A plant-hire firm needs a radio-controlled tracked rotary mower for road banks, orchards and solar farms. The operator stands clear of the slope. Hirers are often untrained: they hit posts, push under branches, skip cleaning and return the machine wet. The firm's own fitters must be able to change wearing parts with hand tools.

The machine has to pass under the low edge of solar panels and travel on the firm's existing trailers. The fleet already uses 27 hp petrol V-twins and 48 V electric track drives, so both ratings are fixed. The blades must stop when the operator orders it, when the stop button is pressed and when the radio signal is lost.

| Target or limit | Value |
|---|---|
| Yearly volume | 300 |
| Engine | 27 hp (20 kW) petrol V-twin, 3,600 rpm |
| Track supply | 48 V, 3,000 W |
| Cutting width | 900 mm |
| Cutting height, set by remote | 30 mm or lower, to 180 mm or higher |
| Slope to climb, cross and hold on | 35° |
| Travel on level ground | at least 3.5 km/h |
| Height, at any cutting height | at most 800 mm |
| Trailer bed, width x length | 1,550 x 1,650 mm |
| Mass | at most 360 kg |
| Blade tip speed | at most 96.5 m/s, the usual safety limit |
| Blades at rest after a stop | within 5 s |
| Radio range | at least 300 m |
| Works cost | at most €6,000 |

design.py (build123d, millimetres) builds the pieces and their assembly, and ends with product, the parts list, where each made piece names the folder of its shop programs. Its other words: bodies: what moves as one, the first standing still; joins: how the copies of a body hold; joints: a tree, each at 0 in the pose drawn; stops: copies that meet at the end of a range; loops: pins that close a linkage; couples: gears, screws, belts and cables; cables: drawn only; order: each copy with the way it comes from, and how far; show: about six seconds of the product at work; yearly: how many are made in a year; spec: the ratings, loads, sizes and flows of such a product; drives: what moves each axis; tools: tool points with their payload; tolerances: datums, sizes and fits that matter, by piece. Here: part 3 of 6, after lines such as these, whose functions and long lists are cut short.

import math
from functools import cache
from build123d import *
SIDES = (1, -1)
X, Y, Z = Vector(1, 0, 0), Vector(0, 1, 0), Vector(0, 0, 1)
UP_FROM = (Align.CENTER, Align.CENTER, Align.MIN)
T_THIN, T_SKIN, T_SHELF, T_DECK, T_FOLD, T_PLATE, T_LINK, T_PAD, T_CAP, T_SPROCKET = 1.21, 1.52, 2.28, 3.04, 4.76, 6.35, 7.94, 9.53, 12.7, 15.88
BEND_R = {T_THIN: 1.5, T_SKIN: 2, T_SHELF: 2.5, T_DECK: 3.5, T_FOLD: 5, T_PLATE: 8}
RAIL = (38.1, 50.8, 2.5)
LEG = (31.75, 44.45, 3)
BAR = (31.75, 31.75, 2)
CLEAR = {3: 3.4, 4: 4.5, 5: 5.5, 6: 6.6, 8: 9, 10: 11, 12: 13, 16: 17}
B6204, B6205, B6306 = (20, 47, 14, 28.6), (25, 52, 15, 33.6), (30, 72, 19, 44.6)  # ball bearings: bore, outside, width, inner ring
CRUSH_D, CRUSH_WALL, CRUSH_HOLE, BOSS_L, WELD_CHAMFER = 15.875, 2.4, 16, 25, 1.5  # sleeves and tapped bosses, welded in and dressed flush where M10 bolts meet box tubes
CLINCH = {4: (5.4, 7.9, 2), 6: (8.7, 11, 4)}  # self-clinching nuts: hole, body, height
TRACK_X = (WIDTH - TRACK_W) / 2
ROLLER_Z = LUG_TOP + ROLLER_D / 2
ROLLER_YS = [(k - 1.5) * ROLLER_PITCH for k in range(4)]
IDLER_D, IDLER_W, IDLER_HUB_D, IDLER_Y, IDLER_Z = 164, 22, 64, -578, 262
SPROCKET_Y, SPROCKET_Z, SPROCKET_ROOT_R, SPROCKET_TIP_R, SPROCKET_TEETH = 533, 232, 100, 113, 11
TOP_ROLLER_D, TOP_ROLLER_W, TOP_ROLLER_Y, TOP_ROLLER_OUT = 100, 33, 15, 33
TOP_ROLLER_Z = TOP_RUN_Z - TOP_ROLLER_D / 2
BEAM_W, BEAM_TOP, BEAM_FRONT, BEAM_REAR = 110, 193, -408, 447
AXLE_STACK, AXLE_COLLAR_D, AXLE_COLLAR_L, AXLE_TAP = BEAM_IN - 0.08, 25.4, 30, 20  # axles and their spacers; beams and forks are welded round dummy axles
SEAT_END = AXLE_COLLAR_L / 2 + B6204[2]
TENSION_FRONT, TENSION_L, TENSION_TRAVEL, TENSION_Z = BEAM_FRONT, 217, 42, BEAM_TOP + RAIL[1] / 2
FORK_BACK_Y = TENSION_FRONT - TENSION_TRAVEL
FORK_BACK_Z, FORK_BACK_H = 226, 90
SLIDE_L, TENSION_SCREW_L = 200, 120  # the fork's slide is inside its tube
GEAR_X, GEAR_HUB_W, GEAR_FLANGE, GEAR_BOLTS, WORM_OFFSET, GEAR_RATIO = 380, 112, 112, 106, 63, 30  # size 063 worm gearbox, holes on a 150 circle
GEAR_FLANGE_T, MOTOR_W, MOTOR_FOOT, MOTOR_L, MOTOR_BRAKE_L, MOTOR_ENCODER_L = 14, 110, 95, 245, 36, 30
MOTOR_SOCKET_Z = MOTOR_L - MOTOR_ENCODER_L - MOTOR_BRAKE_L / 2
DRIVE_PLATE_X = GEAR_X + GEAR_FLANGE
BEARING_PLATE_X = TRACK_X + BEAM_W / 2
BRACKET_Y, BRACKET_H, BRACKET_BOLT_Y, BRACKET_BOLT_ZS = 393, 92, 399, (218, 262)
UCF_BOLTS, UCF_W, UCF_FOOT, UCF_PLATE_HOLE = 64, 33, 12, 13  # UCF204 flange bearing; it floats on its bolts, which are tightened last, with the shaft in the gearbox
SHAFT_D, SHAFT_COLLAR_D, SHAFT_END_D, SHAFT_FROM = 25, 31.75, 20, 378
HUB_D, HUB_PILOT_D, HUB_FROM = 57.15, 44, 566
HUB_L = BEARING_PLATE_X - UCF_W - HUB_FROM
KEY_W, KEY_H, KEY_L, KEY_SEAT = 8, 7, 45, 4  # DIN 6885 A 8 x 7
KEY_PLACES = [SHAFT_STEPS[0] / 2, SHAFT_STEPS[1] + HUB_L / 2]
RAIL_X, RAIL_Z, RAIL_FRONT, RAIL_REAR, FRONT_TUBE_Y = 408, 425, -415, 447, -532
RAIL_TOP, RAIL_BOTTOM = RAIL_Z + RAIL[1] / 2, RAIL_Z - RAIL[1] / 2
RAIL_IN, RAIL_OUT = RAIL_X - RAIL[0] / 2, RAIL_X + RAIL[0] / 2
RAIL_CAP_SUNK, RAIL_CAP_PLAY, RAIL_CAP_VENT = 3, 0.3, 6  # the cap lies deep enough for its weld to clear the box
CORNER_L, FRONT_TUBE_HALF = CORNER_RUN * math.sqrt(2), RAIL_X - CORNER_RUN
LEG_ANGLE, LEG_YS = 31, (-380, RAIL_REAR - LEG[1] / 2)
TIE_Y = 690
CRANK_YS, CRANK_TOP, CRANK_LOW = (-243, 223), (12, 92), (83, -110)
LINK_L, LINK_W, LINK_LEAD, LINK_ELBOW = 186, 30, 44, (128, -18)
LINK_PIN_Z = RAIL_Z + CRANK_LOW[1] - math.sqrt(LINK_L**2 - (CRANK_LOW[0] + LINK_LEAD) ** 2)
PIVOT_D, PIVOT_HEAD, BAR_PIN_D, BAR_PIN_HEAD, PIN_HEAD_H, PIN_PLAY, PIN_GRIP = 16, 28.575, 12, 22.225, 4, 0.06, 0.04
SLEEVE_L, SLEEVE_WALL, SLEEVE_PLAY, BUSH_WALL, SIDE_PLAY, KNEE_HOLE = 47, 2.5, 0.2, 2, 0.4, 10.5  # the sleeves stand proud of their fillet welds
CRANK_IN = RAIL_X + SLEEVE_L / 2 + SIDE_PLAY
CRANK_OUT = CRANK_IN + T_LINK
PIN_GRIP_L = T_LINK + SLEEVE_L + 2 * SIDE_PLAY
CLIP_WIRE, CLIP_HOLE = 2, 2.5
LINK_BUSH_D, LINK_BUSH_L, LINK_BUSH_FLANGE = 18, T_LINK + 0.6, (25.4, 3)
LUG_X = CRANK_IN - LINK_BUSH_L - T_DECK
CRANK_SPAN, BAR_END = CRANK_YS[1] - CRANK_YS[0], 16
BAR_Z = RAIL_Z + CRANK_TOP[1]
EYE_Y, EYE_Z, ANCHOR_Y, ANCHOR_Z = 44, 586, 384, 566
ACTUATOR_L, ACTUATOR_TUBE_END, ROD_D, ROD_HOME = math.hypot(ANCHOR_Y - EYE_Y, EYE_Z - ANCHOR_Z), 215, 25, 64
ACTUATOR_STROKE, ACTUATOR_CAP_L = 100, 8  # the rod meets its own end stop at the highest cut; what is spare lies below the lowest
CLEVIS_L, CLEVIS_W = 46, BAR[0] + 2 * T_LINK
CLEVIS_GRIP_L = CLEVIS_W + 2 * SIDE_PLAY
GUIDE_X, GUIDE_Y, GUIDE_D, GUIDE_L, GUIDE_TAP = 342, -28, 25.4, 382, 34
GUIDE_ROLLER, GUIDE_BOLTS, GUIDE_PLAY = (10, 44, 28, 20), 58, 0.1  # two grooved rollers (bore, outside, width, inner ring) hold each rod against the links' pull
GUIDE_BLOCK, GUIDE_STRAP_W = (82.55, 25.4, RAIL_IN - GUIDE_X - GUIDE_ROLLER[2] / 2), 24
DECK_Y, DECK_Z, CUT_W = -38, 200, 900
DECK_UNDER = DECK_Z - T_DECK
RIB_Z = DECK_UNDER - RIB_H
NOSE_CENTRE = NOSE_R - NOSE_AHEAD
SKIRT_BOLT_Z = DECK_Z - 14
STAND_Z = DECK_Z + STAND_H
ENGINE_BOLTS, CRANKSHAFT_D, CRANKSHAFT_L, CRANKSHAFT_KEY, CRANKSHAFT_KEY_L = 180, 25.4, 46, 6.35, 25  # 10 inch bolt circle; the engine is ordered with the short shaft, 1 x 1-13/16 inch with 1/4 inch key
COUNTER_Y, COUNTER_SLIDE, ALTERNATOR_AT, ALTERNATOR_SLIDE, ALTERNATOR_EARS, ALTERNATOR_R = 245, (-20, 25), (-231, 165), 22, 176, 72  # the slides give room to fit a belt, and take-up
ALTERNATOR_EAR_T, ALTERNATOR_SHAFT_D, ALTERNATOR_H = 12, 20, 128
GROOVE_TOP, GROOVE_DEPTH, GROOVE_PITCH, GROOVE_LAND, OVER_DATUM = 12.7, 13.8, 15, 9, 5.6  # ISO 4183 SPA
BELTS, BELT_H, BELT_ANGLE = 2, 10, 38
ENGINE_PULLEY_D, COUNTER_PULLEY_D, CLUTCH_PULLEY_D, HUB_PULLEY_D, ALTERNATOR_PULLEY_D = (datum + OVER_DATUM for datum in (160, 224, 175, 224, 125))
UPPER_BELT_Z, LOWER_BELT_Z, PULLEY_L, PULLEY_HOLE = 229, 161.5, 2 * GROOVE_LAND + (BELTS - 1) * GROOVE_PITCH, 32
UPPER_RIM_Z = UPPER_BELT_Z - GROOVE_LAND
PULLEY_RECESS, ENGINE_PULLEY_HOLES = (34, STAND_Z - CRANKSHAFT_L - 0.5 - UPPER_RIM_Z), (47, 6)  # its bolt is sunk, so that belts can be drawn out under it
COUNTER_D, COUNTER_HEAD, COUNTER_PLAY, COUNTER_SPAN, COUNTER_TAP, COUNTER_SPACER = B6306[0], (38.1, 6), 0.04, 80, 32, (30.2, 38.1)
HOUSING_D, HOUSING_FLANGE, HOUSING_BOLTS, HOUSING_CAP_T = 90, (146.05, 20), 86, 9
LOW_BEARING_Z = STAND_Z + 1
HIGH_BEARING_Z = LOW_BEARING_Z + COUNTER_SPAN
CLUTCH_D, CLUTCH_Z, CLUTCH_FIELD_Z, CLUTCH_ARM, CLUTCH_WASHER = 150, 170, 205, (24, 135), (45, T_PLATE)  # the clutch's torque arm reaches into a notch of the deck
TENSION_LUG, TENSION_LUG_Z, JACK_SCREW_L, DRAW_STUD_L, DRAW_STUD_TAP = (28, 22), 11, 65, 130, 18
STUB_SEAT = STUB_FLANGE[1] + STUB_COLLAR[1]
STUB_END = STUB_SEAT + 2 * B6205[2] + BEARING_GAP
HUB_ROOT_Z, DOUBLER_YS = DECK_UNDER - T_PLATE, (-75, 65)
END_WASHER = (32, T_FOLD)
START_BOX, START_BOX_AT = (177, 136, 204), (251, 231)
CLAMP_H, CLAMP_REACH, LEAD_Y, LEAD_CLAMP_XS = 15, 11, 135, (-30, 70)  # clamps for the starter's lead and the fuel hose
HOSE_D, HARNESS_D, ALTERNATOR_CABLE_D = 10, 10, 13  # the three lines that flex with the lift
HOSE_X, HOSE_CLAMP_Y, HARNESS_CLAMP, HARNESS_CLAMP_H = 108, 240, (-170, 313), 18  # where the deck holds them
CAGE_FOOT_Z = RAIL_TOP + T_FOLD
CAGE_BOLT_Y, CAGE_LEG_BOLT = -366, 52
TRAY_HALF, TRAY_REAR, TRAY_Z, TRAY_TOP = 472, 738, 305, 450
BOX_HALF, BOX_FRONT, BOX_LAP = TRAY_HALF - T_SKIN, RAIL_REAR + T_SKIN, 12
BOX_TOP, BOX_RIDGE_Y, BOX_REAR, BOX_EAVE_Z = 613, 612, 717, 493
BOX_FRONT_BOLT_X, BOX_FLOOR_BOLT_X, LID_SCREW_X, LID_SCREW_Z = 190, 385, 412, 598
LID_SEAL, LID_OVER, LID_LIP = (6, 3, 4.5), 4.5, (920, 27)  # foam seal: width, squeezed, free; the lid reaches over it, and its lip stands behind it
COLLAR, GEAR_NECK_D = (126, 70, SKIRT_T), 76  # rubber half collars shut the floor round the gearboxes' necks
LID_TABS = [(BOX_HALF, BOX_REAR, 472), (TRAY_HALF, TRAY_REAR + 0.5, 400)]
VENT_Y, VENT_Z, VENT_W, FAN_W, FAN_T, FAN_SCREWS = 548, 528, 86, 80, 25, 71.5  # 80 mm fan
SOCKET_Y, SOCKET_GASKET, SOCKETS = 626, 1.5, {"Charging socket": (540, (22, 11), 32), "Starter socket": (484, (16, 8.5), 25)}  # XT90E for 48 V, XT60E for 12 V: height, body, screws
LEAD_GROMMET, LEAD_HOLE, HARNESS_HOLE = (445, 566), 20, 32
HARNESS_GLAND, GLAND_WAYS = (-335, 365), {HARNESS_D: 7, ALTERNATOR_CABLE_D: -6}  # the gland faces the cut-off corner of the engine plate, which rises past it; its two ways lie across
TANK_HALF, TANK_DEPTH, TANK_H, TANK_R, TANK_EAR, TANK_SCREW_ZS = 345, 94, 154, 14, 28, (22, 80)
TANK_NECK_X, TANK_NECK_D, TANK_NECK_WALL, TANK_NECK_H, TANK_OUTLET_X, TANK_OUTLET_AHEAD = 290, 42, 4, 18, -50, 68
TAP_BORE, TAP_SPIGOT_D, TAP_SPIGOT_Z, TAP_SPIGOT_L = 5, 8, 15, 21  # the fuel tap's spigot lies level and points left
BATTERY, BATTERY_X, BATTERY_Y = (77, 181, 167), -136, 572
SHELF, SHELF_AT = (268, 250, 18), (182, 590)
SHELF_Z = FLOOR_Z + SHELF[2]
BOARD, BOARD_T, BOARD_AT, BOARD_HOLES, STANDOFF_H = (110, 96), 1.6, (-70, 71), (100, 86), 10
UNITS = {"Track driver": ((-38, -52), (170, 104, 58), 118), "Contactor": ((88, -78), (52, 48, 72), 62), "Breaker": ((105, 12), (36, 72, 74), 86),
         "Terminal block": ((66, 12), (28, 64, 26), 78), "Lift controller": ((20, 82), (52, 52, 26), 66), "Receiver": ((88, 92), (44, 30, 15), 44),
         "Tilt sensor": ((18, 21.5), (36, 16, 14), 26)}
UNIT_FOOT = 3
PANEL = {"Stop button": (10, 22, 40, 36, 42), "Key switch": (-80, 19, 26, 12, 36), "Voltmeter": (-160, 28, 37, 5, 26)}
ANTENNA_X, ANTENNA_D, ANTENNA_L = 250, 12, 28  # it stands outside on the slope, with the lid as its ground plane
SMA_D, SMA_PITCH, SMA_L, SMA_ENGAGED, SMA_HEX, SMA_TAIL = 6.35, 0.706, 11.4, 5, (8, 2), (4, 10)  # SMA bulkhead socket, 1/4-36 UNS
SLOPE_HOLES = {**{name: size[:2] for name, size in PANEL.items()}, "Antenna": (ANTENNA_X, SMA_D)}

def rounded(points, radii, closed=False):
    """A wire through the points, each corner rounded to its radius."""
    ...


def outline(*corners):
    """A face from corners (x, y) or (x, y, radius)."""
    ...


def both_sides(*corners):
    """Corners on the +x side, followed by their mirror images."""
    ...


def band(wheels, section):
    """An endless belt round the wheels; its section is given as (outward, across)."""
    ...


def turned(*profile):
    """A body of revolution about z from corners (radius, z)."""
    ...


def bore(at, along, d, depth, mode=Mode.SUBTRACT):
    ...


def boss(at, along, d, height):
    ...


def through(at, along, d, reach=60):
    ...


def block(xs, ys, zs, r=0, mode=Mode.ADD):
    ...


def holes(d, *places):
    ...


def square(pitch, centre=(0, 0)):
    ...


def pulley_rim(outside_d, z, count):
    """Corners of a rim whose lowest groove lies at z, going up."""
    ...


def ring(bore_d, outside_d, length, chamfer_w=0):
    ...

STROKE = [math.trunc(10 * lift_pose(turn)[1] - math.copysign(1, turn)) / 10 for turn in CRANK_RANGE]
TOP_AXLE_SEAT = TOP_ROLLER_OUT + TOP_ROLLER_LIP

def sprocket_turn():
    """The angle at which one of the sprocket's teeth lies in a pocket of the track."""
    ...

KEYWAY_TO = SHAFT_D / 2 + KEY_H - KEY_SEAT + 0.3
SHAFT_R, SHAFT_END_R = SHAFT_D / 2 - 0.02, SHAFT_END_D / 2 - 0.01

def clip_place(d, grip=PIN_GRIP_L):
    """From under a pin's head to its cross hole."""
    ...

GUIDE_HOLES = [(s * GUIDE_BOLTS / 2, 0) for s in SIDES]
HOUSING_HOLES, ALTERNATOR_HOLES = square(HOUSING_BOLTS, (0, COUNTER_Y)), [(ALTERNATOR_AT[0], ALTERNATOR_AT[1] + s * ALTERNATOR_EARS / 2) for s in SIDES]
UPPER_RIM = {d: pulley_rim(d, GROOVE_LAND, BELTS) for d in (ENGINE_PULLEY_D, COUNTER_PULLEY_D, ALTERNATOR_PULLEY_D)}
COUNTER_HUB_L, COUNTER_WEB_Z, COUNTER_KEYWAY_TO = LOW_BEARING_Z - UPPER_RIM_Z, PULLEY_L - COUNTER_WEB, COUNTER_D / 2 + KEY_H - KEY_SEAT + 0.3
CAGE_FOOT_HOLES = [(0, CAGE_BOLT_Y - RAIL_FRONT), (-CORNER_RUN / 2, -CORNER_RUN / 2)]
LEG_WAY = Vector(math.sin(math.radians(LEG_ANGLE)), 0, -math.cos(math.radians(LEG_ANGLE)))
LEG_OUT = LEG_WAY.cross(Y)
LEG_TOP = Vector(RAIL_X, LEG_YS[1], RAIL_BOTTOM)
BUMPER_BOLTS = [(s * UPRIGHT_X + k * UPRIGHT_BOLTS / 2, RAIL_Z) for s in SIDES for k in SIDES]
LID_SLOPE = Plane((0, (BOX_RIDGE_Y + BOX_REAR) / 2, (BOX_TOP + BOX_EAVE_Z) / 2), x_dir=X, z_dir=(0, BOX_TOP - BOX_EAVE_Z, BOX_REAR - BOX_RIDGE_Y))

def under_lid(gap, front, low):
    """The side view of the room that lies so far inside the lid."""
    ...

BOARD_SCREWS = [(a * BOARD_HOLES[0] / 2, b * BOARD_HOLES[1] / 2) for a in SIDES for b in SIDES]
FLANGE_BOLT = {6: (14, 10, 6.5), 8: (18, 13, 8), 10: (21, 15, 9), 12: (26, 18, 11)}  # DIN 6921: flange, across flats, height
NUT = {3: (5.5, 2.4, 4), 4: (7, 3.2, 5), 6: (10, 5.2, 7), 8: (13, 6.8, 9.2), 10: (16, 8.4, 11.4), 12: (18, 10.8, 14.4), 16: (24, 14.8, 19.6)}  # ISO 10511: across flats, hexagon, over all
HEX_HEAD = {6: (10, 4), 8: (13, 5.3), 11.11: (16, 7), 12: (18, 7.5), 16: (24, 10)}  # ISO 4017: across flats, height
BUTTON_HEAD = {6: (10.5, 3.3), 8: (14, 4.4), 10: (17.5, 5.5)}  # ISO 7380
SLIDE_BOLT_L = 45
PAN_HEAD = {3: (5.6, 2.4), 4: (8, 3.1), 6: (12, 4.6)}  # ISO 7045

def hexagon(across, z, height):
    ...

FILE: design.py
def shank(d, length):
    return turned((0, 0), (d / 2, 0), (d / 2, 0.6 - length), (d / 2 - 0.6, -length), (0, -length))


@cache
def flange_bolt(d, length):
    flange, across, height = FLANGE_BOLT[d]
    with BuildPart() as part:
        add([shank(d, length), turned((0, 0), (flange / 2, 0), (flange / 2, 1.4), (across / 2, 2.6), (0, 2.6)), hexagon(across, 1, height - 1)])
    return part.part


@cache
def hex_bolt(d, length):
    with BuildPart() as part:
        add([shank(d, length), hexagon(HEX_HEAD[d][0], 0, HEX_HEAD[d][1])])
    return part.part


@cache
def pan_screw(d, length):
    head, height = PAN_HEAD[d]
    with BuildPart() as part:
        add([shank(d, length), turned((0, 0), (head / 2, 0), (head / 2, 0.45 * height), (0.3 * head, height), (0, height))])
        with Locations((0, 0, height)), PolarLocations(0, 2, angular_range=180):
            Box(0.5 * head, 0.12 * head, height, mode=Mode.SUBTRACT)
    return part.part


@cache
def lock_nut(d):
    across, hexagon_h, height = NUT[d]
    with BuildPart() as part:
        add([hexagon(across, 0, hexagon_h), turned((0, hexagon_h), (0.47 * across, hexagon_h), (0.4 * across, height), (0, height))])
        through((0, 0, 0), Z, d)
    return part.part


@cache
def thin_nut(d, across, height):
    with BuildPart() as part:
        add(hexagon(across, 0, height))
        through((0, 0, 0), Z, d)
    return part.part


@cache
def clinch_nut(d):
    hole, body, height = CLINCH[d]
    return turned((d / 2, -0.9), (hole / 2, -0.9), (hole / 2, 0), (body / 2, 0), (body / 2, height), (d / 2, height))


@cache
def button_screw(d, length):
    head, height = BUTTON_HEAD[d]
    with BuildPart() as part:
        add([shank(d, length), turned((0, 0), (head / 2, 0), (head / 2, 0.15 * height), (0.4 * head, 0.68 * height, 0.6 * d), (0.2 * head, height), (0, height))])
        add(hexagon(0.6 * d, 0.4 * height, height), mode=Mode.SUBTRACT)
    return part.part


@cache
def carriage_bolt():
    """DIN 603 M10; its square neck runs in the slot, so that one spanner does from above."""
    with BuildPart() as part:
        add([shank(10, SLIDE_BOLT_L), turned((0, 0), (12, 0), (12, 0.8), (7, 5, 10), (0, 5))])
        block((-5.2, 5.2), (-5.2, 5.2), (-4, 0), 0.5)
    return part.part


@cache
def line_clamp(d):
    """The origin is its screw."""
    with BuildPart() as part:
        block((-7, 7), (-CLAMP_REACH - d / 2 - 2.5, 6), (0, CLAMP_H), 2)
        through((0, -CLAMP_REACH, CLAMP_H / 2), X, d + 0.2)
        through((0, 0, 0), Z, CLEAR[4])
    return part.part


@cache
def twin_clamp():
    """Holds the engine's harness behind its screw and the alternator's cable ahead of it; the origin is the screw."""
    half = CLAMP_REACH + HARNESS_CLAMP_H / 2
    with BuildPart() as part:
        block((-7, 7), (-half, half), (0, HARNESS_CLAMP_H), 2)
        for s, d in zip(SIDES, (HARNESS_D, ALTERNATOR_CABLE_D)):
            through((0, s * CLAMP_REACH, HARNESS_CLAMP_H / 2), X, d + 0.2)
        through((0, 0, 0), Z, CLEAR[4])
    return part.part


@cache
def cable_gland():
    """M32 x 1.5, its insert pierced for the engine's and the alternator's cables."""
    with BuildPart() as part:
        add([shank(HARNESS_HOLE, 10), hexagon(36, 0, 6), turned((0, 6), (17, 6), (17, 24, 5), (0, 24))])
        for d, x in GLAND_WAYS.items():
            through((x, 0, 0), Z, d + 0.2)
    return part.part


@cache
def plain_ring(bore_d, outside_d, length):
    return ring(bore_d, outside_d, length)


@cache
def inner_ring(bearing):
    return ring(bearing[0], bearing[3], bearing[2])


@cache
def outer_ring(bearing):
    return ring(bearing[3] + 0.6, bearing[1], bearing[2], 0.3)


@cache
def end_cap():
    r = B6306[1] / 2
    return turned((r - 3, 0), (r, 0), (r, HOUSING_CAP_T, 1), (0, HOUSING_CAP_T), (0, HOUSING_CAP_T - 2.5), (r - 3, HOUSING_CAP_T - 2.5))


@cache
def guide_roller():
    """The wheel of a guide roller, grooved to the rod."""
    with BuildPart() as part:
        add(ring(GUIDE_ROLLER[3] + 0.4, GUIDE_ROLLER[1], GUIDE_ROLLER[2] - 2).moved(Pos(0, 0, 1)))
        with Locations((0, 0, GUIDE_ROLLER[2] / 2)):
            Torus(GUIDE_BOLTS / 2, (GUIDE_D + GUIDE_PLAY) / 2, mode=Mode.SUBTRACT)
    return part.part


@cache
def parallel_key(w, h, length):
    with BuildPart() as part:
        with BuildSketch(Plane.YZ):
            SlotOverall(length, w, rotation=90)
        extrude(amount=h)
    return part.part


@cache
def spring_clip(d):
    c = (d + CLIP_WIRE) / 2
    corners = [Vector(0, -c - 7), Vector(0, c + 11), Vector(c, c + 11), Vector(c, -0.42 * c), Vector(0.45 * c, -0.98 * c), Vector(0.8 * c, -c - 7)]
    with BuildPart() as part:
        with BuildSketch(Plane(corners[0], z_dir=Y)):
            Circle(CLIP_WIRE / 2)
        sweep(path=rounded(corners, [0, 0.49 * c, 0.49 * c, c, 2, 0]))
    return part.part


@cache
def grommet(hole, t, opening):
    r = hole / 2
    return turned((opening / 2, -2), (r + 1.5, -2), (r + 1.5, 0), (r, 0), (r, t), (r + 6, t), (r + 6, t + 2), (opening / 2, t + 3))


@cache
def flange_bearing():
    """UCF204 housing, standing on z = 0."""
    with BuildPart() as part:
        block((-43, 43), (-43, 43), (0, UCF_FOOT), 11)
        Cylinder(31, 25, align=UP_FROM)
        through((0, 0, 0), Z, 30)
        for x, y in square(UCF_BOLTS):
            through((x, y, 0), Z, 12)
    return part.part


UCF_RING, UCF_SET_SCREW = (29.6, 31), 4


@cache
def flange_bearing_insert():
    with BuildPart() as part:
        add(ring(SHAFT_END_D, *UCF_RING))
        bore((0, 0, UCF_SET_SCREW), Y, 6, 20)
    return part.part


@cache
def set_screw(d, length):
    with BuildPart() as part:
        add(shank(d, length))
        add(hexagon(d / 2, -length / 2, length), mode=Mode.SUBTRACT)
    return part.part


@cache
def foam_pad(length, w, squeezed_to):
    with BuildPart() as part:
        Box(length, w, squeezed_to, align=UP_FROM)
    return part.part


@cache
def lid_seal():
    """At its free thickness; the edges of wall and tray sink a third into it."""
    w, gap, h = LID_SEAL
    front, step = BOX_FRONT + T_SKIN - w, TRAY_TOP + gap
    with BuildPart() as part:
        extrude(Plane.YZ * under_lid(0, front, TRAY_TOP), BOX_HALF, both=True)
        extrude(Plane.YZ * under_lid(h, front, TRAY_TOP), BOX_HALF, both=True, mode=Mode.SUBTRACT)
        block((w - BOX_HALF, BOX_HALF - w), (front + w, BOX_REAR), (TRAY_TOP, BOX_TOP), mode=Mode.SUBTRACT)
        extrude(Plane.YZ * outline((BOX_REAR - gap, step - h), (TRAY_REAR, step - h), (TRAY_REAR, step, BEND_R[T_SKIN]), (BOX_REAR - gap, step)), TRAY_HALF, both=True)
    return part.part


@cache
def vent_filter():
    """As squeezed in the wall's opening, between cover and fan."""
    with BuildPart() as part:
        Cylinder(FAN_W / 2 - 3, T_SKIN, align=UP_FROM)
    return part.part


@cache
def gearbox_case():
    """The origin is the output's axis, which runs along x; the worm stands upright behind it."""
    with BuildPart() as part:
        extrude(Plane.YZ * outline((-72, -72, 14), (102, -72, 14), (102, 70, 14), (-72, 70, 14)), 50, both=True)
        boss((0, WORM_OFFSET, 60), Z, GEAR_NECK_D, MOTOR_FOOT - 60)
        block((-MOTOR_W / 2, MOTOR_W / 2), (WORM_OFFSET - MOTOR_W / 2, WORM_OFFSET + MOTOR_W / 2), (MOTOR_FOOT - 10, MOTOR_FOOT), 14)
        through((0, 0, 0), X, 110, 13.2)
        through((0, 0, 0), X, 40.2)
        bore((0, WORM_OFFSET, -55), Z, 25.2, 160)
    return part.part


@cache
def gearbox_flange():
    reach = GEAR_FLANGE - 50
    with BuildPart() as part:
        Cylinder(46, reach, align=UP_FROM)
        block((-70, 70), (-70, 70), (reach - GEAR_FLANGE_T, reach), 17)
        bore((0, 0, 0), Z, 60, reach)
        for x, y in square(GEAR_BOLTS):
            bore((x, y, reach), -Z, CLEAR[10], GEAR_FLANGE_T)
    return part.part


@cache
def worm_wheel():
    with BuildPart() as part:
        Cylinder(20, GEAR_HUB_W)
        Cylinder(WORM_OFFSET - 13, 26)
        through((0, 0, 0), Z, SHAFT_D)
        block((0, KEYWAY_TO), (-KEY_W / 2, KEY_W / 2), (-60, 60), mode=Mode.SUBTRACT)
    return part.part


MOTOR_BRAKE_Z = MOTOR_L - MOTOR_ENCODER_L - MOTOR_BRAKE_L


@cache
def motor_case():
    half = MOTOR_W / 2
    with BuildPart() as part:
        block((-half, half), (-half, half), (0, 14), 14)
        extrude(Pos(0, 0, 14) * outline(*both_sides((half - 16, -half), (half, 16 - half), (half, half - 16), (half - 16, half))), MOTOR_BRAKE_Z - 14)
        block((-half, half), (-half, half), (MOTOR_BRAKE_Z, MOTOR_BRAKE_Z + MOTOR_BRAKE_L), 20)
        boss((0, 0, MOTOR_L), -Z, 84, MOTOR_ENCODER_L)
        block((-18, 18), (-half - 1, -half + 10), (MOTOR_SOCKET_Z - 15, MOTOR_SOCKET_Z + 15))
        bore((0, 0, 0), Z, 25.2, 20)
        bore((0, 0, 20), Z, 66, MOTOR_BRAKE_Z - 24)
    return part.part


@cache
def motor_rotor():
    """Rotor, shaft and worm."""
    return turned((0, -MOTOR_FOOT - 54.8), (12.5, -MOTOR_FOOT - 54.8), (12.5, 20.2), (32.5, 20.2), (32.5, MOTOR_BRAKE_Z - 4.2), (0, MOTOR_BRAKE_Z - 4.2))


ACTUATOR_SPIGOT, MOTOR_CAP_SPIGOT = (32, 12), (50, 4)  # tube and caps sit on spigots


@cache
def actuator_case():
    """The anchor bolt runs along x through the origin, the rod points along z, the motor along -x."""
    with BuildPart() as part:
        boss((-RAIL[0] / 2 + 0.3, 0, 0), X, 26, RAIL[0] - 0.6)
        block((-12, 12), (-12, 12), (0, 22))
        extrude(Plane.YZ * outline((-30, 20, 6), (38, 20, 6), (38, 78, 6), (-30, 78, 6)), 28, both=True)
        block((-20, 20), (-20, 36), (78, 112), 10)
        boss((-28, 5, 66), -X, 58, 78)
        boss((-28, 5, 66), X, 58, 10)
        through((0, 0, 0), X, 12.1, 25)
        bore((0, 0, ROD_HOME), Z, ROD_D + 0.2, ACTUATOR_TUBE_END)
        bore((0, 0, 112), -Z, *ACTUATOR_SPIGOT)
        bore((-106, 5, 66), X, *MOTOR_CAP_SPIGOT)
    return part.part


def actuator_section(start, end, d):
    """A length of the tube, with the rail of its limit switches."""
    with BuildPart() as part:
        boss((0, 0, start), Z, d, end - start)
        block((-8, 8), (10, d / 2 + 14), (start, end), 2)
        boss((0, 0, start), -Z, ACTUATOR_SPIGOT[0] + PIN_GRIP, ACTUATOR_SPIGOT[1])
        bore((0, 0, ROD_HOME), Z, ROD_D + 0.2, ACTUATOR_TUBE_END)
    return part.part


@cache
def actuator_tube():
    with BuildPart() as part:
        add(actuator_section(112, ACTUATOR_TUBE_END - ACTUATOR_CAP_L, 38))
        bore((0, 0, ACTUATOR_TUBE_END - ACTUATOR_CAP_L), -Z, *ACTUATOR_SPIGOT)
    return part.part


@cache
def actuator_wiper_cap():
    return actuator_section(ACTUATOR_TUBE_END - ACTUATOR_CAP_L, ACTUATOR_TUBE_END, 39)


@cache
def actuator_motor_cap():
    with BuildPart() as part:
        boss((-106, 5, 66), -X, 58, 4)
        boss((-110, 5, 66), -X, 22, 4)
        boss((-106, 5, 66), X, MOTOR_CAP_SPIGOT[0] + PIN_GRIP, MOTOR_CAP_SPIGOT[1])
    return part.part


@cache
def actuator_rod():
    """The origin is its eye."""
    with BuildPart() as part:
        boss((0.5 - BAR[0] / 2, 0, 0), X, 26, BAR[0] - 1)
        boss((0, 0, -6), -Z, ROD_D, ACTUATOR_L - ROD_HOME + STROKE[1] - ACTUATOR_STROKE - 6)
        through((0, 0, 0), X, 12.1)
    return part.part


BANKS = [Plane((0, 0, 92), x_dir=Z.cross(Vector(s, -1).normalized()), z_dir=Vector(s, -1)) for s in SIDES]
CRANKCASE_R, SILENCER_AT, OIL_FILTER_AT = 118, (-392, 22), (123, 56, 92)
SHROUD_DIP = ((0, -152, 422), X, 300, 240)  # the hollow where the shroud runs into the air cleaner's cover
PUMP_BOLTS = [(205, -12, 170), (205, -16, 59)]
CRANKSHAFT_SHOULDER = UPPER_RIM_Z + PULLEY_L - STAND_Z

ENGINE_KEY_AT = Pos(CRANKSHAFT_D / 2 - 3.6, 0, (CRANKSHAFT_SHOULDER - CRANKSHAFT_L) / 2)


@cache
def engine_block():
    """The engine's parts have the crankshaft's axis on the mounting face as their origin."""
    with BuildPart() as part:
        Cylinder(CRANKCASE_R, 150, align=UP_FROM)
        for x, y in square(ENGINE_BOLTS):
            boss((x, y, 0), Z, 40, 40)
            bore((x, y, 0), Z, 10, 26)
        boss(OIL_FILTER_AT, -X, 78, 50)
        for bank in BANKS:
            extrude(bank.offset(90) * outline(*[(x, y, 14) for x, y in square(84)]), 194)
            for reach in range(134, 250, 14):
                extrude(bank.offset(reach) * outline(*[(x, y, 10) for x, y in square(114)]), 4)
            extrude(bank.offset(256) * outline(*[(x, y, 12) for x, y in square(108)]), 28)
        through((0, 0, 0), Z, 35.2, 200)
    return part.part


@cache
def valve_cover():
    with BuildPart() as part:
        block((-48, 48), (-48, 48), (0, 28), 16)
        fillet(part.edges().group_by(Axis.Z)[-1], 8)
    return part.part


@cache
def crankshaft():
    with BuildPart() as part:
        add(turned((0, -CRANKSHAFT_L), (CRANKSHAFT_D / 2 - 0.02, -CRANKSHAFT_L), (CRANKSHAFT_D / 2 - 0.02, CRANKSHAFT_SHOULDER), (17.5, CRANKSHAFT_SHOULDER), (17.5, 150.2), (92, 150.2), (92, 236), (0, 236)))
        bore((0, 0, -CRANKSHAFT_L), Z, 11.11, 28)
        add(ENGINE_KEY_AT * parallel_key(CRANKSHAFT_KEY, 10, CRANKSHAFT_KEY_L), mode=Mode.SUBTRACT)
    return part.part


@cache
def engine_shroud():
    plan = lambda z, *corners: Pos(0, 0, z) * outline(*both_sides(*corners))
    wide = [(66, 162, 120), (162, 66, 120), (164, -30, 90), (226, -140, 45), (122, -232, 10)]
    crown = [(54, 130, 100), (130, 54, 100), (130, -30, 90), (160, -116, 45), (96, -172, 10)]
    shoulder = lambda angle: plan(226 + 52 * math.sin(angle), *[[b + (a - b) * math.cos(angle) for a, b in zip(low, high)] for low, high in zip(wide, crown)])
    with BuildPart() as part:
        loft([plan(150, *wide), *(shoulder(math.radians(angle)) for angle in (0, 18, 36, 54, 72, 90))], ruled=True)
        extrude(plan(150, (124, -150), (124, -250, 40), (84, -298, 40)), 96)
        extrude(plan(246, (126.5, -126), (126.5, -251, 40), (85, -300.5, 40)), 40, mode=Mode.SUBTRACT)
        bore((0, 0, 150), Z, 190, 130)
        through(*SHROUD_DIP)
        for s in SIDES:
            for k in range(3):
                block(sorted((s * (130 + 12 * k), s * (133 + 12 * k))), (-125, -70 - 12 * k), (275, 280), mode=Mode.SUBTRACT)
    return part.part


@cache
def air_cleaner_cover():
    with BuildPart() as part:
        extrude(Pos(0, 0, 246) * outline(*both_sides((126, -126.5, 6), (126, -251, 40), (85, -300, 40))), 33)
        fillet(part.edges().group_by(Axis.Z)[-1], 5)
        extrude(Pos(0, 0, 277) * outline(*both_sides((84, -140, 8), (40, -270, 12))), 3, mode=Mode.SUBTRACT)
        through(*SHROUD_DIP)
        for s in SIDES:
            boss((s * 86, -242, 279), Z, 36, 5)
            block((s * 86 - 3, s * 86 + 3), (-258, -226), (284, 294), 2)
    return part.part


@cache
def fan_ring():
    return turned((92, 278), (110, 278), (107, 285), (92, 287))


@cache
def fan_grille():
    with BuildPart() as part:
        with BuildSketch(Plane.XY.offset(282)):
            for r in range(92, 30, -10):
                Circle(r)
                Circle(r - 4, mode=Mode.SUBTRACT)
            with PolarLocations(55, 16):
                Rectangle(70, 3.5)
            Circle(24)
        extrude(amount=4)
    return part.part


DIPSTICK = Plane((128, 128, 150), z_dir=(0.42, 0.05, 1))


@cache
def starter_motor():
    """With its solenoid and the engine's fuse holder"""
    with BuildPart() as part:
        boss((-160, 10, 30), Z, 80, 119)
        boss((-168, 66, 60), Z, 44, 80)
        block((-130, -100), (-15, 35), (100, 140))
        block((-204, -186), (58, 76), (104, 134), 3)
        Cylinder(CRANKCASE_R, 150, align=UP_FROM, mode=Mode.SUBTRACT)
    return part.part


@cache
def fuel_pump():
    with BuildPart() as part:
        block((100, 205), (-34, 14), (100, 130))
        block((199, 205), (-48, 16), (50, 149), 2)
        extrude(Plane.YZ.offset(199) * outline((-24, 149), (14, 149), (14, 182, 8), (-24, 182, 8)), 6)
        boss((205, -16, 100), X, 66, 24)
        Cylinder(CRANKCASE_R, 150, align=UP_FROM, mode=Mode.SUBTRACT)
    return part.part


@cache
def pump_bolt_head():
    with BuildPart() as part:
        Cylinder(6.5, 1.5, align=UP_FROM)
        add(hexagon(8, 1, 5))
    return part.part


@cache
def dipstick_tube():
    with BuildPart() as part:
        boss((80, 82, 115), Vector(1, 1), 22, 62)
        boss(DIPSTICK.origin - DIPSTICK.z_dir * 42, DIPSTICK.z_dir, 22, 112)
        Cylinder(CRANKCASE_R, 150, align=UP_FROM, mode=Mode.SUBTRACT)
        bore(OIL_FILTER_AT, -X, 78, 50)
    return part.part


@cache
def dipstick_cap():
    with BuildPart() as part:
        with BuildSketch():
            Circle(23)
            with PolarLocations(24, 12):
                Circle(2.5, mode=Mode.SUBTRACT)
        extrude(amount=17)
    return part.part


@cache
def oil_filter():
    with BuildPart() as part:
        Cylinder(38, 84, align=UP_FROM)
        fillet(part.edges().sort_by(Axis.Z)[-1], 8)
    return part.part


@cache
def silencer():
    y, z = SILENCER_AT
    with BuildPart() as part:
        boss((-215, y, z), X, 104, 430)
        with BuildSketch(Plane((215, y, z), x_dir=Y, z_dir=X)):
            with PolarLocations(35, 14):
                SlotOverall(24, 5)
        extrude(amount=-4, mode=Mode.SUBTRACT)
        boss((215, y, z), X, 32, 14)
        bore((229, y, z), -X, 26, 40)
        for s in SIDES:
            run = [Vector(s * 168, y, z), Vector(s * 168, -300, 12), Vector(s * 190, -190, 12), Vector(s * 190, -190, 38)]
            sweep(Plane(run[0], z_dir=run[1] - run[0]) * Face(Wire.make_circle(14)), rounded(run, [0, 40, 18, 0]))
    return part.part


@cache
def alternator_case():
    with BuildPart() as part:
        add(turned((ALTERNATOR_SHAFT_D / 2 + 0.1, 0), (ALTERNATOR_R, 0), (ALTERNATOR_R, 112), (60, ALTERNATOR_H), (0, ALTERNATOR_H), (0, 105), (45, 105), (45, 15), (ALTERNATOR_SHAFT_D / 2 + 0.1, 15)))
        with BuildSketch():
            SlotCenterToCenter(ALTERNATOR_EARS, 26, rotation=90)
            holes(CLEAR[10], *[(0, s * ALTERNATOR_EARS / 2) for s in SIDES])
            holes(40, (0, 0))
        extrude(amount=ALTERNATOR_EAR_T)
        with Locations((0, 0, 62)), PolarLocations(ALTERNATOR_R, 24, start_angle=7.5):
            Box(8, 8, 80, mode=Mode.SUBTRACT)
    return part.part


@cache
def alternator_rotor():
    r, end = ALTERNATOR_SHAFT_D / 2, UPPER_RIM_Z + 3 - STAND_Z
    return turned((0, end), (r, end), (r, 15.2), (44.5, 15.2), (44.5, 104.8), (0, 104.8))


@cache
def alternator_pulley():
    """Its key and its sunk nut are left out"""
    r = ALTERNATOR_SHAFT_D / 2
    return turned(*UPPER_RIM[ALTERNATOR_PULLEY_D], (r, PULLEY_L), (r, 3), (0, 3), (0, 1), (r + 6, 1), (r + 6, 16), (44, 16), (46, 0))


CLUTCH_HUB_R, CLUTCH_TOP = 22.5, UPPER_RIM_Z + COUNTER_WEB_Z


@cache
def clutch_rotor():
    """Hub, rotor, armature and pulley of the clutch-brake, drawn as one and engaged; the origin lies on the floor"""
    r, rim = COUNTER_D / 2, pulley_rim(CLUTCH_PULLEY_D, LOWER_BELT_Z, BELTS)
    with BuildPart() as part:
        add(turned(*rim, (CLUTCH_D / 2, rim[-1][1]), (CLUTCH_D / 2, CLUTCH_FIELD_Z - 0.4), (CLUTCH_HUB_R, CLUTCH_FIELD_Z - 0.4), (CLUTCH_HUB_R, CLUTCH_TOP - 4.8),
                   (CLUTCH_HUB_R + 4, CLUTCH_TOP - 4.8), (CLUTCH_HUB_R + 4, CLUTCH_TOP), (r, CLUTCH_TOP), (r, CLUTCH_Z), (68, CLUTCH_Z), (70, rim[0][1])))
        block((0, COUNTER_KEYWAY_TO), (-KEY_W / 2, KEY_W / 2), (CLUTCH_Z, CLUTCH_TOP), mode=Mode.SUBTRACT)
    return part.part


@cache
def clutch_field():
    """Coil, brake plate and torque arm; it hangs on its own bearing on the hub."""
    half, reach = CLUTCH_ARM[0] / 2, CLUTCH_ARM[1]
    with BuildPart() as part:
        add(turned((CLUTCH_HUB_R + 0.1, CLUTCH_FIELD_Z), (CLUTCH_D / 2, CLUTCH_FIELD_Z), (CLUTCH_D / 2, CLUTCH_TOP - 5, 4), (CLUTCH_HUB_R + 0.1, CLUTCH_TOP - 5)))
        extrude(Plane.YZ * outline((-60, CLUTCH_FIELD_Z + 1), (-60, CLUTCH_FIELD_Z + 7), (-reach, CLUTCH_FIELD_Z + 7, 6), (-reach, DECK_UNDER - 5), (12 - reach, DECK_UNDER - 5), (12 - reach, CLUTCH_FIELD_Z + 1)), half, both=True)
    return part.part


@cache
def v_belt(*wheels):
    """Round pulleys (x, y, outside diameter), listed anticlockwise."""
    inner = GROOVE_TOP / 2 - BELT_H * math.tan(math.radians(BELT_ANGLE / 2))
    return band([(x, y, d / 2) for x, y, d in wheels], [(0, -GROOVE_TOP / 2), (0, GROOVE_TOP / 2), (-BELT_H, inner), (-BELT_H, -inner)])


UPPER_WHEELS = [(0, 0, ENGINE_PULLEY_D), (0, COUNTER_Y, COUNTER_PULLEY_D), (*ALTERNATOR_AT, ALTERNATOR_PULLEY_D)]
LOWER_WHEELS = [(0, 0, HUB_PULLEY_D), (0, COUNTER_Y, CLUTCH_PULLEY_D)]


@cache
def battery(w, length, h, posts):
    """A sealed lead-acid block, its two terminals sunk in the corners of its top."""
    with BuildPart() as part:
        block((-w / 2, w / 2), (-length / 2, length / 2), (0, h), 4)
        fillet(part.edges().filter_by(Plane.XY), 3)
        for x, y in posts:
            block((x - 14, x + 14), (y - 14, y + 14), (h - 14, h), mode=Mode.SUBTRACT)
            boss((x, y, h - 14), Z, 12, 5)
    return part.part


TRACTION_POSTS = tuple((s * (BATTERY[0] / 2 - 13), 13 - BATTERY[1] / 2) for s in SIDES)
START_BATTERY = (166, 125, 175)
START_POSTS = tuple((s * (START_BATTERY[0] / 2 - 13), 13 - START_BATTERY[1] / 2) for s in SIDES)


@cache
def shelf_unit(name):
    _, (w, length, h), span = UNITS[name]
    with BuildPart() as part:
        block((-min(w, 40) / 2, min(w, 40) / 2), (-span / 2 - 6, span / 2 + 6), (0, UNIT_FOOT), 3)
        if name == "Contactor":
            Cylinder(length / 2, h - 26, align=UP_FROM)
            block((-w / 2, w / 2), (-length / 2, length / 2), (h - 26, h - 10), 6)
            for s in SIDES:
                boss((s * 14, 0, h - 10), Z, 8, 10)
        elif name == "Breaker":
            block((-w / 2, w / 2), (-length / 2, length / 2), (0, h - 24))
            block((-w / 2, w / 2), (-22, 22), (h - 24, h - 8))
            block((-w / 2 + 2, w / 2 - 2), (-3, 5), (h - 8, h))
        else:
            block((-w / 2, w / 2), (-length / 2, length / 2), (0, h), 3)
            with Locations((0, 0, h)), GridLocations(10, 0, int(w // 10) - 1, 1):
                Box(5, length - 12, h / 3, mode=Mode.SUBTRACT)
        for s in SIDES:
            through((0, s * span / 2, 0), Z, CLEAR[4], 5)
    return part.part


@cache
def panel_unit(name):
    """Its panel's outer face is z = 0."""
    _, hole, knob, height, depth = PANEL[name]
    collar = [(hole / 2 + 3, 0), (hole / 2 + 3, 12), (hole / 2 - 2, 12), (hole / 2 - 2, height - 14), (knob / 2, height - 14)] if name == "Stop button" else [(knob / 2, 0)]
    return turned((0, -depth), (hole / 2 - 1, -depth), (hole / 2 - 1, -9), (hole / 2, -9), (hole / 2, 0), *collar, (knob / 2, height, 4), (0, height))


@cache
def panel_nut(name):
    return thin_nut(PANEL[name][1], PANEL[name][1] + 5, 4)


@cache
def sma_socket():
    """Comes through the lid from inside; its flange bears on z = 0."""
    flange_h = SMA_HEX[1]
    with BuildPart() as part:
        add(hexagon(SMA_HEX[0], -flange_h, flange_h))
        boss((0, 0, 0), Z, SMA_D, SMA_L)
        boss((0, 0, -flange_h), -Z, *SMA_TAIL)
    return part.part


@cache
def antenna():
    """Screws onto the socket until it seats on its end, which is z = 0."""
    top = ANTENNA_L - SMA_ENGAGED
    return turned((0, 0), (SMA_D / 2, 0), (SMA_D / 2, -SMA_ENGAGED), (ANTENNA_D / 2, -SMA_ENGAGED), (ANTENNA_D / 2, top, 4), (0, top))


@cache
def fan():
    half = FAN_W / 2
    with BuildPart() as part:
        block((-half, half), (-half, half), (0, FAN_T), 4)
        with BuildSketch():
            Circle(half - 3)
            Circle(15, mode=Mode.SUBTRACT)
            with PolarLocations(26, 7):
                Rectangle(26, 4, mode=Mode.SUBTRACT)
        extrude(amount=FAN_T, mode=Mode.SUBTRACT)
        for x, y in square(FAN_SCREWS):
            through((x, y, 0), Z, CLEAR[4])
    return part.part


@cache
def charging_socket(name):
    _, (w, h), screws = SOCKETS[name]
    with BuildPart() as part:
        block((-screws / 2 - 5, screws / 2 + 5), (-h / 2 - 2.5, h / 2 + 2.5), (0, 3), 6)
        block((-w / 2, w / 2), (-h / 2, h / 2), (-16, 10), 2)
        for s in SIDES:
            through((s * screws / 2, 0, 0), Z, CLEAR[3])
    return part.part


@cache
def socket_cap(name):
    """The gasket under the socket's flange, and the dust cap, turned up on its strap."""
    _, (w, h), screws = SOCKETS[name]
    low = h / 2 + 7
    with BuildPart() as part:
        block((-screws / 2 - 5, screws / 2 + 5), (-h / 2 - 2.5, h / 2 + 2.5), (0, SOCKET_GASKET), 6)
        block((-w / 2, w / 2), (-h / 2, h / 2), (0, SOCKET_GASKET), 2, Mode.SUBTRACT)
        for s in SIDES:
            through((s * screws / 2, 0, 0), Z, CLEAR[3])
        block((-w / 2 - 1.5, w / 2 + 1.5), (low, low + h + 3), (0, 8), 3)
        block((-w / 2, w / 2), (low + 1.5, low + h + 1.5), (1.5, 8), 2, Mode.SUBTRACT)
        block((-3, 3), (h / 2 + 1, low + 1), (0, SOCKET_GASKET))
    return part.part


@cache
def fuel_cap():
    return turned((TANK_NECK_D / 2, -10), (25, -10), (25, 4, 3), (0, 4), (0, 0), (TANK_NECK_D / 2, 0))


@cache
def fuel_tap():
    with BuildPart() as part:
        add([shank(10, 10), hexagon(17, 0, 8)])
        boss((0, 0, 8), Z, 14, 14)
        boss((0, 0, TAP_SPIGOT_Z), X, TAP_SPIGOT_D, TAP_SPIGOT_L)
        boss((0, 0, TAP_SPIGOT_Z), Y, 10, 14)
        block((-3, 3), (14, 20), (9, 34), 2)
        bore((0, 0, TAP_SPIGOT_Z + TAP_BORE / 2 + 1), -Z, TAP_BORE + 1, 30)
        bore((0, 0, TAP_SPIGOT_Z), X, TAP_BORE, TAP_SPIGOT_L)
    return part.part


# ---------------------------------------------------------------- where the copies stand

def aimed(at, way, x_dir=None):
    return Plane(at, z_dir=way, x_dir=x_dir).location


def upright(x, y, z, turn=0):
    """A plate in a lengthwise, upright plane."""
    return aimed((x, y, z), X, Y.rotate(Axis.X, turn))


def outward(s, x, y, z, turn=0):
    """On side s, with its axis pointing away from the middle."""
    return aimed((s * x, y, z), X * s, Y.rotate(Axis.X, turn))


def inward(s, x, y, z):
    return aimed((s * x, y, z), X * -s, Y)


def sided(s, v):
    return Vector(s * v.X, v.Y, v.Z)


def on_deck(x, y, z, way=Z):
    return aimed((x, DECK_Y + y, z), way, X)


def on_slope(name, lift, way=1):
    return aimed(LID_SLOPE.origin + X * SLOPE_HOLES[name][0] + LID_SLOPE.z_dir * lift, LID_SLOPE.z_dir * way, X)


def on_shelf(x, y, lift=0):
    return Pos(SHELF_AT[0] + x, SHELF_AT[1] + y, SHELF_Z + lift)


WHEELS = [(s, y, ROLLER_Z) for s in SIDES for y in ROLLER_YS] + [(s, IDLER_Y, IDLER_Z) for s in SIDES]
WHEEL_ENDS = [aimed((s * TRACK_X, y, z), X * k, Y) for s, y, z in WHEELS for k in SIDES]
TOP_ROLLERS = [outward(s, TRACK_X, TOP_ROLLER_Y, TOP_ROLLER_Z) for s in SIDES]
DRIVES = [outward(s, 0, SPROCKET_Y, SPROCKET_Z, sprocket_turn()) for s in SIDES]
MOTORS = [Pos(s * GEAR_X, SPROCKET_Y + WORM_OFFSET, SPROCKET_Z + MOTOR_FOOT) for s in SIDES]
TENSIONERS = [aimed((s * TRACK_X, 0, TENSION_Z), Y, X) for s in SIDES]
UCF_HOLES = [(s, y, z) for s in SIDES for y, z in square(UCF_BOLTS, (SPROCKET_Y, SPROCKET_Z))]
BRACKET_HOLES = [(s, BRACKET_BOLT_Y, z) for s in SIDES for z in BRACKET_BOLT_ZS]
CRANKS = [(s, y) for s in SIDES for y in CRANK_YS]
LINK_TURN = math.degrees(math.atan2(LINK_PIN_Z - RAIL_Z - CRANK_LOW[1], -LINK_LEAD - CRANK_LOW[0]))
PIVOT_PINS = [outward(s, CRANK_OUT, y, RAIL_Z) for s, y in CRANKS]
BAR_PINS = [outward(s, CRANK_OUT, y + CRANK_TOP[0], BAR_Z) for s, y in CRANKS]
CLEVIS_PINS = [outward(s, RAIL_X + CLEVIS_W / 2, EYE_Y, EYE_Z) for s in SIDES]
BAR_PIN_GRIPS = [(at, PIN_GRIP_L) for at in BAR_PINS] + [(at, CLEVIS_GRIP_L) for at in CLEVIS_PINS]
GUIDE_ROLLERS = [inward(s, RAIL_IN - GUIDE_BLOCK[2], GUIDE_Y + y, RAIL_Z) for s in SIDES for y, _ in GUIDE_HOLES]
KNEES = [(s, y + CRANK_LOW[0], RAIL_Z + CRANK_LOW[1]) for s, y in CRANKS]
ANKLES = [(s, y - LINK_LEAD, LINK_PIN_Z) for s, y in CRANKS]
ACTUATOR_WAY = Vector(0, EYE_Y - ANCHOR_Y, EYE_Z - ANCHOR_Z).normalized()
ACTUATORS = [aimed((s * RAIL_X, ANCHOR_Y, ANCHOR_Z), ACTUATOR_WAY, X * s) for s in SIDES]
RODS = [Pos(s * GUIDE_X, GUIDE_Y, RIB_Z + T_FOLD) for s in SIDES]
ENGINE, NOSE = on_deck(0, 0, STAND_Z), on_deck(0, NOSE_CENTRE, SKIRT_BOLT_Z)
SPINDLE = on_deck(0, 0, HUB_ROOT_Z)
STUB_BEARINGS = [SPINDLE * Pos(0, 0, -STUB_SEAT - B6205[2]), SPINDLE * Pos(0, 0, B6205[2] - STUB_END) * Rot(180, 0, 0)]
COUNTER_BEARINGS = [on_deck(0, COUNTER_Y, z) for z in (HIGH_BEARING_Z, LOW_BEARING_Z)]
SLIDE_FEET = [(x, y, HOUSING_FLANGE[1]) for x, y in HOUSING_HOLES] + [(x, y, ALTERNATOR_EAR_T) for x, y in ALTERNATOR_HOLES]
DRAW_LINE = aimed((0, DECK_Y, STAND_Z + TENSION_LUG_Z), Y, -X)
JACK_LINE = aimed((ALTERNATOR_AT[0] + ALTERNATOR_R, DECK_Y + ALTERNATOR_AT[1], STAND_Z + TENSION_LUG_Z), X, Y)
JACK_LUG_AT = ALTERNATOR_SLIDE + 3
WHEEL_BEARINGS = [at * Pos(0, 0, AXLE_COLLAR_L / 2) for at in WHEEL_ENDS] + [at * Pos(0, 0, TOP_AXLE_SEAT + k * B6204[2]) for at in TOP_ROLLERS for k in range(2)]
END_WASHERS = [at * Pos(0, 0, TOP_AXLE_SEAT + 2 * B6204[2]) for at in TOP_ROLLERS] + [on_deck(0, 0, z, -Z) for z in (HUB_ROOT_Z - STUB_END, UPPER_RIM_Z + PULLEY_RECESS[1])]
START_FLOOR = Pos(*START_BOX_AT, DECK_Z)
CAGE_FEET = [Vector(s * (RAIL_X + x), RAIL_FRONT + y, CAGE_FOOT_Z) for s in SIDES for x, y in CAGE_FOOT_HOLES]
CAGE_TABS = [aimed(sided(s, LEG_TOP + LEG_WAY * CAGE_LEG_BOLT), sided(s, LEG_OUT), Y) for s in SIDES]
TANK = Pos(0, RAIL_REAR, RAIL_TOP)
TANK_MOUTH, TANK_OUTLET = TANK * Pos(TANK_NECK_X, 6 - TANK_DEPTH / 2, TANK_H), TANK * Pos(TANK_OUTLET_X, 8 - TANK_OUTLET_AHEAD, 0) * Rot(180, 0, 0)
TABS = [(s, x, y, z) for x, y, z in LID_TABS for s in SIDES]
BOARD_FEET = [(BOARD_AT[0] + x, BOARD_AT[1] + y) for x, y in BOARD_SCREWS]
FLIP = Rot(180, 0, 0)
SLEEVES = [*[(f"Side rail-{n}", outward(s, RAIL_IN, GUIDE_Y + k * GUIDE_BOLTS / 2, RAIL_Z)) for n, s in enumerate(SIDES, 1) for k in SIDES],
                 *[("Front tube-1", aimed((x, FRONT_TUBE_Y - RAIL[0] / 2, z), Y)) for x, z in BUMPER_BOLTS],
                 *[("Rear tube-1", aimed((s * BOX_FRONT_BOLT_X, RAIL_REAR - RAIL[0], RAIL_Z), Y)) for s in SIDES],
                 *[(f"Bearing bracket-{SIDES.index(s) + 1}", outward(s, BEARING_PLATE_X - RAIL[0], y, z)) for s, y, z in BRACKET_HOLES]]
BOSSES = [*[(tube, Pos(at.X, at.Y, RAIL_TOP - BOSS_L)) for tube, at in zip(("Side rail-1", "Corner tube-1", "Side rail-2", "Corner tube-2"), CAGE_FEET)],
                *[("Tie tube-1", Pos(s * BOX_FLOOR_BOLT_X, TIE_Y, TRAY_Z - BOSS_L)) for s in SIDES]]

places = {
    "Side rail": [aimed((s * RAIL_X, RAIL_FRONT, RAIL_Z), Y, X * -s) for s in SIDES],
    "Rail cap": [aimed((s * RAIL_X, RAIL_REAR - RAIL_CAP_SUNK - T_FOLD, RAIL_Z), Y, X) for s in SIDES],
    "Corner tube": [aimed((s * RAIL_X, RAIL_FRONT, RAIL_Z), (-s, -1, 0), (-s, 1, 0)) for s in SIDES],
    "Front tube": [aimed((FRONT_TUBE_HALF, FRONT_TUBE_Y, RAIL_Z), -X, Y)],
    "Rear tube": [aimed((-RAIL_IN, RAIL_REAR - RAIL[0] / 2, RAIL_Z), X, Y)],
    "Tie tube": [aimed((-DRIVE_PLATE_X, TIE_Y, TRAY_Z - RAIL[1] / 2), X, Y)],
    "Front leg": [aimed((s * RAIL_X, LEG_YS[0], RAIL_BOTTOM), sided(s, LEG_WAY), sided(s, LEG_OUT)) for s in SIDES],
    "Rear leg": [aimed(sided(s, LEG_TOP), sided(s, LEG_WAY), sided(s, LEG_OUT)) for s in SIDES],
    "Pivot sleeve": [outward(s, RAIL_X - SLEEVE_L / 2, y, RAIL_Z) for s, y in CRANKS],
    "Pivot bush": [outward(s, RAIL_X - 20, y, RAIL_Z) for s, y in CRANKS],
    "Crush sleeve": [at for _, at in SLEEVES],
    "Leg sleeve": [at * Pos(0, 0, -LEG[0] / 2) for at in CAGE_TABS],
    "Tapped boss": [at for _, at in BOSSES],
    "Post plate": [upright(s * RAIL_X + k * (RAIL[0] + T_FOLD) / 2, ANCHOR_Y, ANCHOR_Z) for s in SIDES for k in SIDES],
    "Post web": [aimed((s * RAIL_X, ANCHOR_Y - 36, RAIL_TOP), -Y, X) for s in SIDES],
    "Left drive plate": [Pos(DRIVE_PLATE_X, SPROCKET_Y, SPROCKET_Z)],
    "Right drive plate": [Pos(-DRIVE_PLATE_X, SPROCKET_Y, SPROCKET_Z)],
    "Left beam half": [Pos(s * TRACK_X, 0, 0) for s in SIDES],
    "Right beam half": [Pos(s * TRACK_X, 0, 0) for s in SIDES],
    "Tension tube": [at * Pos(0, 0, TENSION_FRONT) for at in TENSIONERS],
    "Tension cap": [at * Pos(0, 0, TENSION_FRONT + TENSION_L) for at in TENSIONERS],
    "Tension screw": [at * Pos(0, 0, FORK_BACK_Y + SLIDE_L + TENSION_SCREW_L) for at in TENSIONERS],
    "Tension lock nut": [at * Pos(0, 0, TENSION_FRONT + TENSION_L + T_SPROCKET) for at in TENSIONERS],
    "Fork slide": [at * Pos(0, 0, FORK_BACK_Y) for at in TENSIONERS],
    "Slide plug": [at * Pos(0, 0, FORK_BACK_Y + SLIDE_L - T_PLATE) for at in TENSIONERS],
    "Fork back": [aimed((s * TRACK_X, FORK_BACK_Y, FORK_BACK_Z), -Y, X) for s in SIDES],
    "Fork cheek": [upright(s * TRACK_X + k * (BEAM_W - T_FOLD) / 2, IDLER_Y, IDLER_Z) for s in SIDES for k in SIDES],
    "Top roller post": [Pos(s * TRACK_X, TOP_ROLLER_Y, BEAM_TOP) for s in SIDES],
    "Top roller axle": TOP_ROLLERS,
    "Top roller": [at * Pos(0, 0, TOP_ROLLER_OUT) for at in TOP_ROLLERS],
    "Track roller": WHEEL_ENDS[:16:2],
    "Idler": WHEEL_ENDS[16::2],
    "Axle": WHEEL_ENDS[::2],
    "Axle spacer": [at * Pos(0, 0, SEAT_END) for at in WHEEL_ENDS],
    "Wheel bearing inner ring": WHEEL_BEARINGS,
    "Wheel bearing outer ring": WHEEL_BEARINGS,
    "Axle bolt": [at * Pos(0, 0, BEAM_W / 2) for at in WHEEL_ENDS] + [at * Pos(0, 0, END_WASHER[1]) for at in END_WASHERS[:2]],
    "End washer": END_WASHERS,
    "Rubber track": [upright(s * TRACK_X, 0, 0) for s in SIDES],
    "Gearbox case": [Pos(s * GEAR_X, SPROCKET_Y, SPROCKET_Z) for s in SIDES],
    "Gearbox flange": [outward(s, GEAR_X + 50, SPROCKET_Y, SPROCKET_Z) for s in SIDES],
    "Gearbox worm wheel": [at * Pos(0, 0, GEAR_X) for at in DRIVES],
    "Track motor stator": MOTORS,
    "Track motor rotor": MOTORS,
    "Gearbox bolt": [outward(s, DRIVE_PLATE_X + T_PLATE, y, z) for s in SIDES for y, z in square(GEAR_BOLTS, (SPROCKET_Y, SPROCKET_Z))],
    "Gearbox nut": [inward(s, DRIVE_PLATE_X - GEAR_FLANGE_T, y, z) for s in SIDES for y, z in square(GEAR_BOLTS, (SPROCKET_Y, SPROCKET_Z))],
    "Drive shaft": [at * Pos(0, 0, SHAFT_FROM) for at in DRIVES],
    "Drive key": [at * Pos(SHAFT_D / 2 - KEY_SEAT, 0, SHAFT_FROM + z) for at in DRIVES for z in KEY_PLACES],
    "Sprocket hub": [at * Pos(0, 0, HUB_FROM) for at in DRIVES],
    "Sprocket": [at * Pos(0, 0, TRACK_X) for at in DRIVES],
    "Bearing bracket": [Pos(s * (BEARING_PLATE_X - RAIL[0] / 2), BRACKET_Y, BEAM_TOP) for s in SIDES],
    "Bearing plate": [upright(s * (BEARING_PLATE_X + T_PLATE / 2), SPROCKET_Y, SPROCKET_Z) for s in SIDES],
    "Flange bearing housing": [inward(s, BEARING_PLATE_X, SPROCKET_Y, SPROCKET_Z) for s in SIDES],
    "Flange bearing insert": [aimed((s * (HUB_FROM + HUB_L), SPROCKET_Y, SPROCKET_Z), X * s, Y * s) for s in SIDES],
    "Insert set screw": [Pos(s * (HUB_FROM + HUB_L + UCF_SET_SCREW), SPROCKET_Y, SPROCKET_Z + SHAFT_END_R + 5) for s in SIDES],
    "Bearing bolt": [outward(s, BEARING_PLATE_X + T_PLATE, y, z) for s, y, z in UCF_HOLES],
    "Bearing nut": [inward(s, BEARING_PLATE_X - UCF_FOOT, y, z) for s, y, z in UCF_HOLES],
    "Bracket bolt": [outward(s, BEARING_PLATE_X + T_PLATE, y, z) for s, y, z in BRACKET_HOLES],
    "Bracket nut": [inward(s, BEARING_PLATE_X - RAIL[0], y, z) for s, y, z in BRACKET_HOLES],

    "Lift crank": [upright(s * (CRANK_IN + T_LINK / 2), y, RAIL_Z) for s, y in CRANKS],
    "Pivot pin": PIVOT_PINS,
    "Pivot washer": [at * FLIP * Pos(0, 0, PIN_GRIP_L) for at in PIVOT_PINS],
    "Pivot clip": [at * Pos(0, 0, -clip_place(PIVOT_D)) for at in PIVOT_PINS],
    "Bar pin": BAR_PINS,
    "Clevis pin": CLEVIS_PINS,
    "Bar washer": [at * FLIP * Pos(0, 0, grip) for at, grip in BAR_PIN_GRIPS],
    "Bar clip": [at * Pos(0, 0, -clip_place(BAR_PIN_D, grip)) for at, grip in BAR_PIN_GRIPS],
    "Coupling bar": [aimed((s * RAIL_X, CRANK_YS[0] + CRANK_TOP[0] - BAR_END, BAR_Z), Y, X) for s in SIDES],
    "Bar sleeve": [outward(s, RAIL_X - SLEEVE_L / 2, y + CRANK_TOP[0], BAR_Z) for s, y in CRANKS],
    "Bar bush": [outward(s, RAIL_X - 20, y + CRANK_TOP[0], BAR_Z) for s, y in CRANKS],
    "Clevis cheek": [upright(s * (RAIL_X + k * (CLEVIS_W - T_LINK) / 2), EYE_Y, EYE_Z) for s in SIDES for k in SIDES],
    "Drop link": [upright(s * (CRANK_IN - LINK_BUSH_L / 2), y, z, LINK_TURN) for s, y, z in KNEES],
    "Link bush": [outward(s, CRANK_IN - LINK_BUSH_L, y, z) for s, y, z in KNEES] + [inward(s, CRANK_IN, y, z) for s, y, z in ANKLES],
    "Knee bolt": [outward(s, CRANK_OUT, y, z) for s, y, z in KNEES],
    "Knee nut": [inward(s, CRANK_IN - LINK_BUSH_L - LINK_BUSH_FLANGE[1], y, z) for s, y, z in KNEES],
    "Lug bolt": [outward(s, CRANK_IN + LINK_BUSH_FLANGE[1], y, z) for s, y, z in ANKLES],
    "Lug nut": [inward(s, LUG_X - T_DECK, y, z) for s, y, z in ANKLES],
    "Lift actuator case": ACTUATORS,
    "Lift actuator tube": ACTUATORS,

    "Lift actuator wiper cap": ACTUATORS,
    "Lift actuator motor cap": ACTUATORS,
    "Lift actuator rod": [at * Pos(0, 0, ACTUATOR_L) for at in ACTUATORS],
    "Anchor nut": [inward(s, RAIL_IN - T_FOLD, ANCHOR_Y, ANCHOR_Z) for s in SIDES],
    "Anchor bolt": [outward(s, RAIL_OUT + T_FOLD, ANCHOR_Y, ANCHOR_Z) for s in SIDES],
    "Guide block": [inward(s, RAIL_IN, GUIDE_Y, RAIL_Z) for s in SIDES],
    "Guide roller inner ring": GUIDE_ROLLERS,
    "Guide roller wheel": GUIDE_ROLLERS,
    "Guide strap": [inward(s, GUIDE_X - GUIDE_ROLLER[2] / 2, GUIDE_Y, RAIL_Z) for s in SIDES],
    "Guide nut": [at * Pos(0, 0, GUIDE_ROLLER[2] + T_FOLD) for at in GUIDE_ROLLERS],
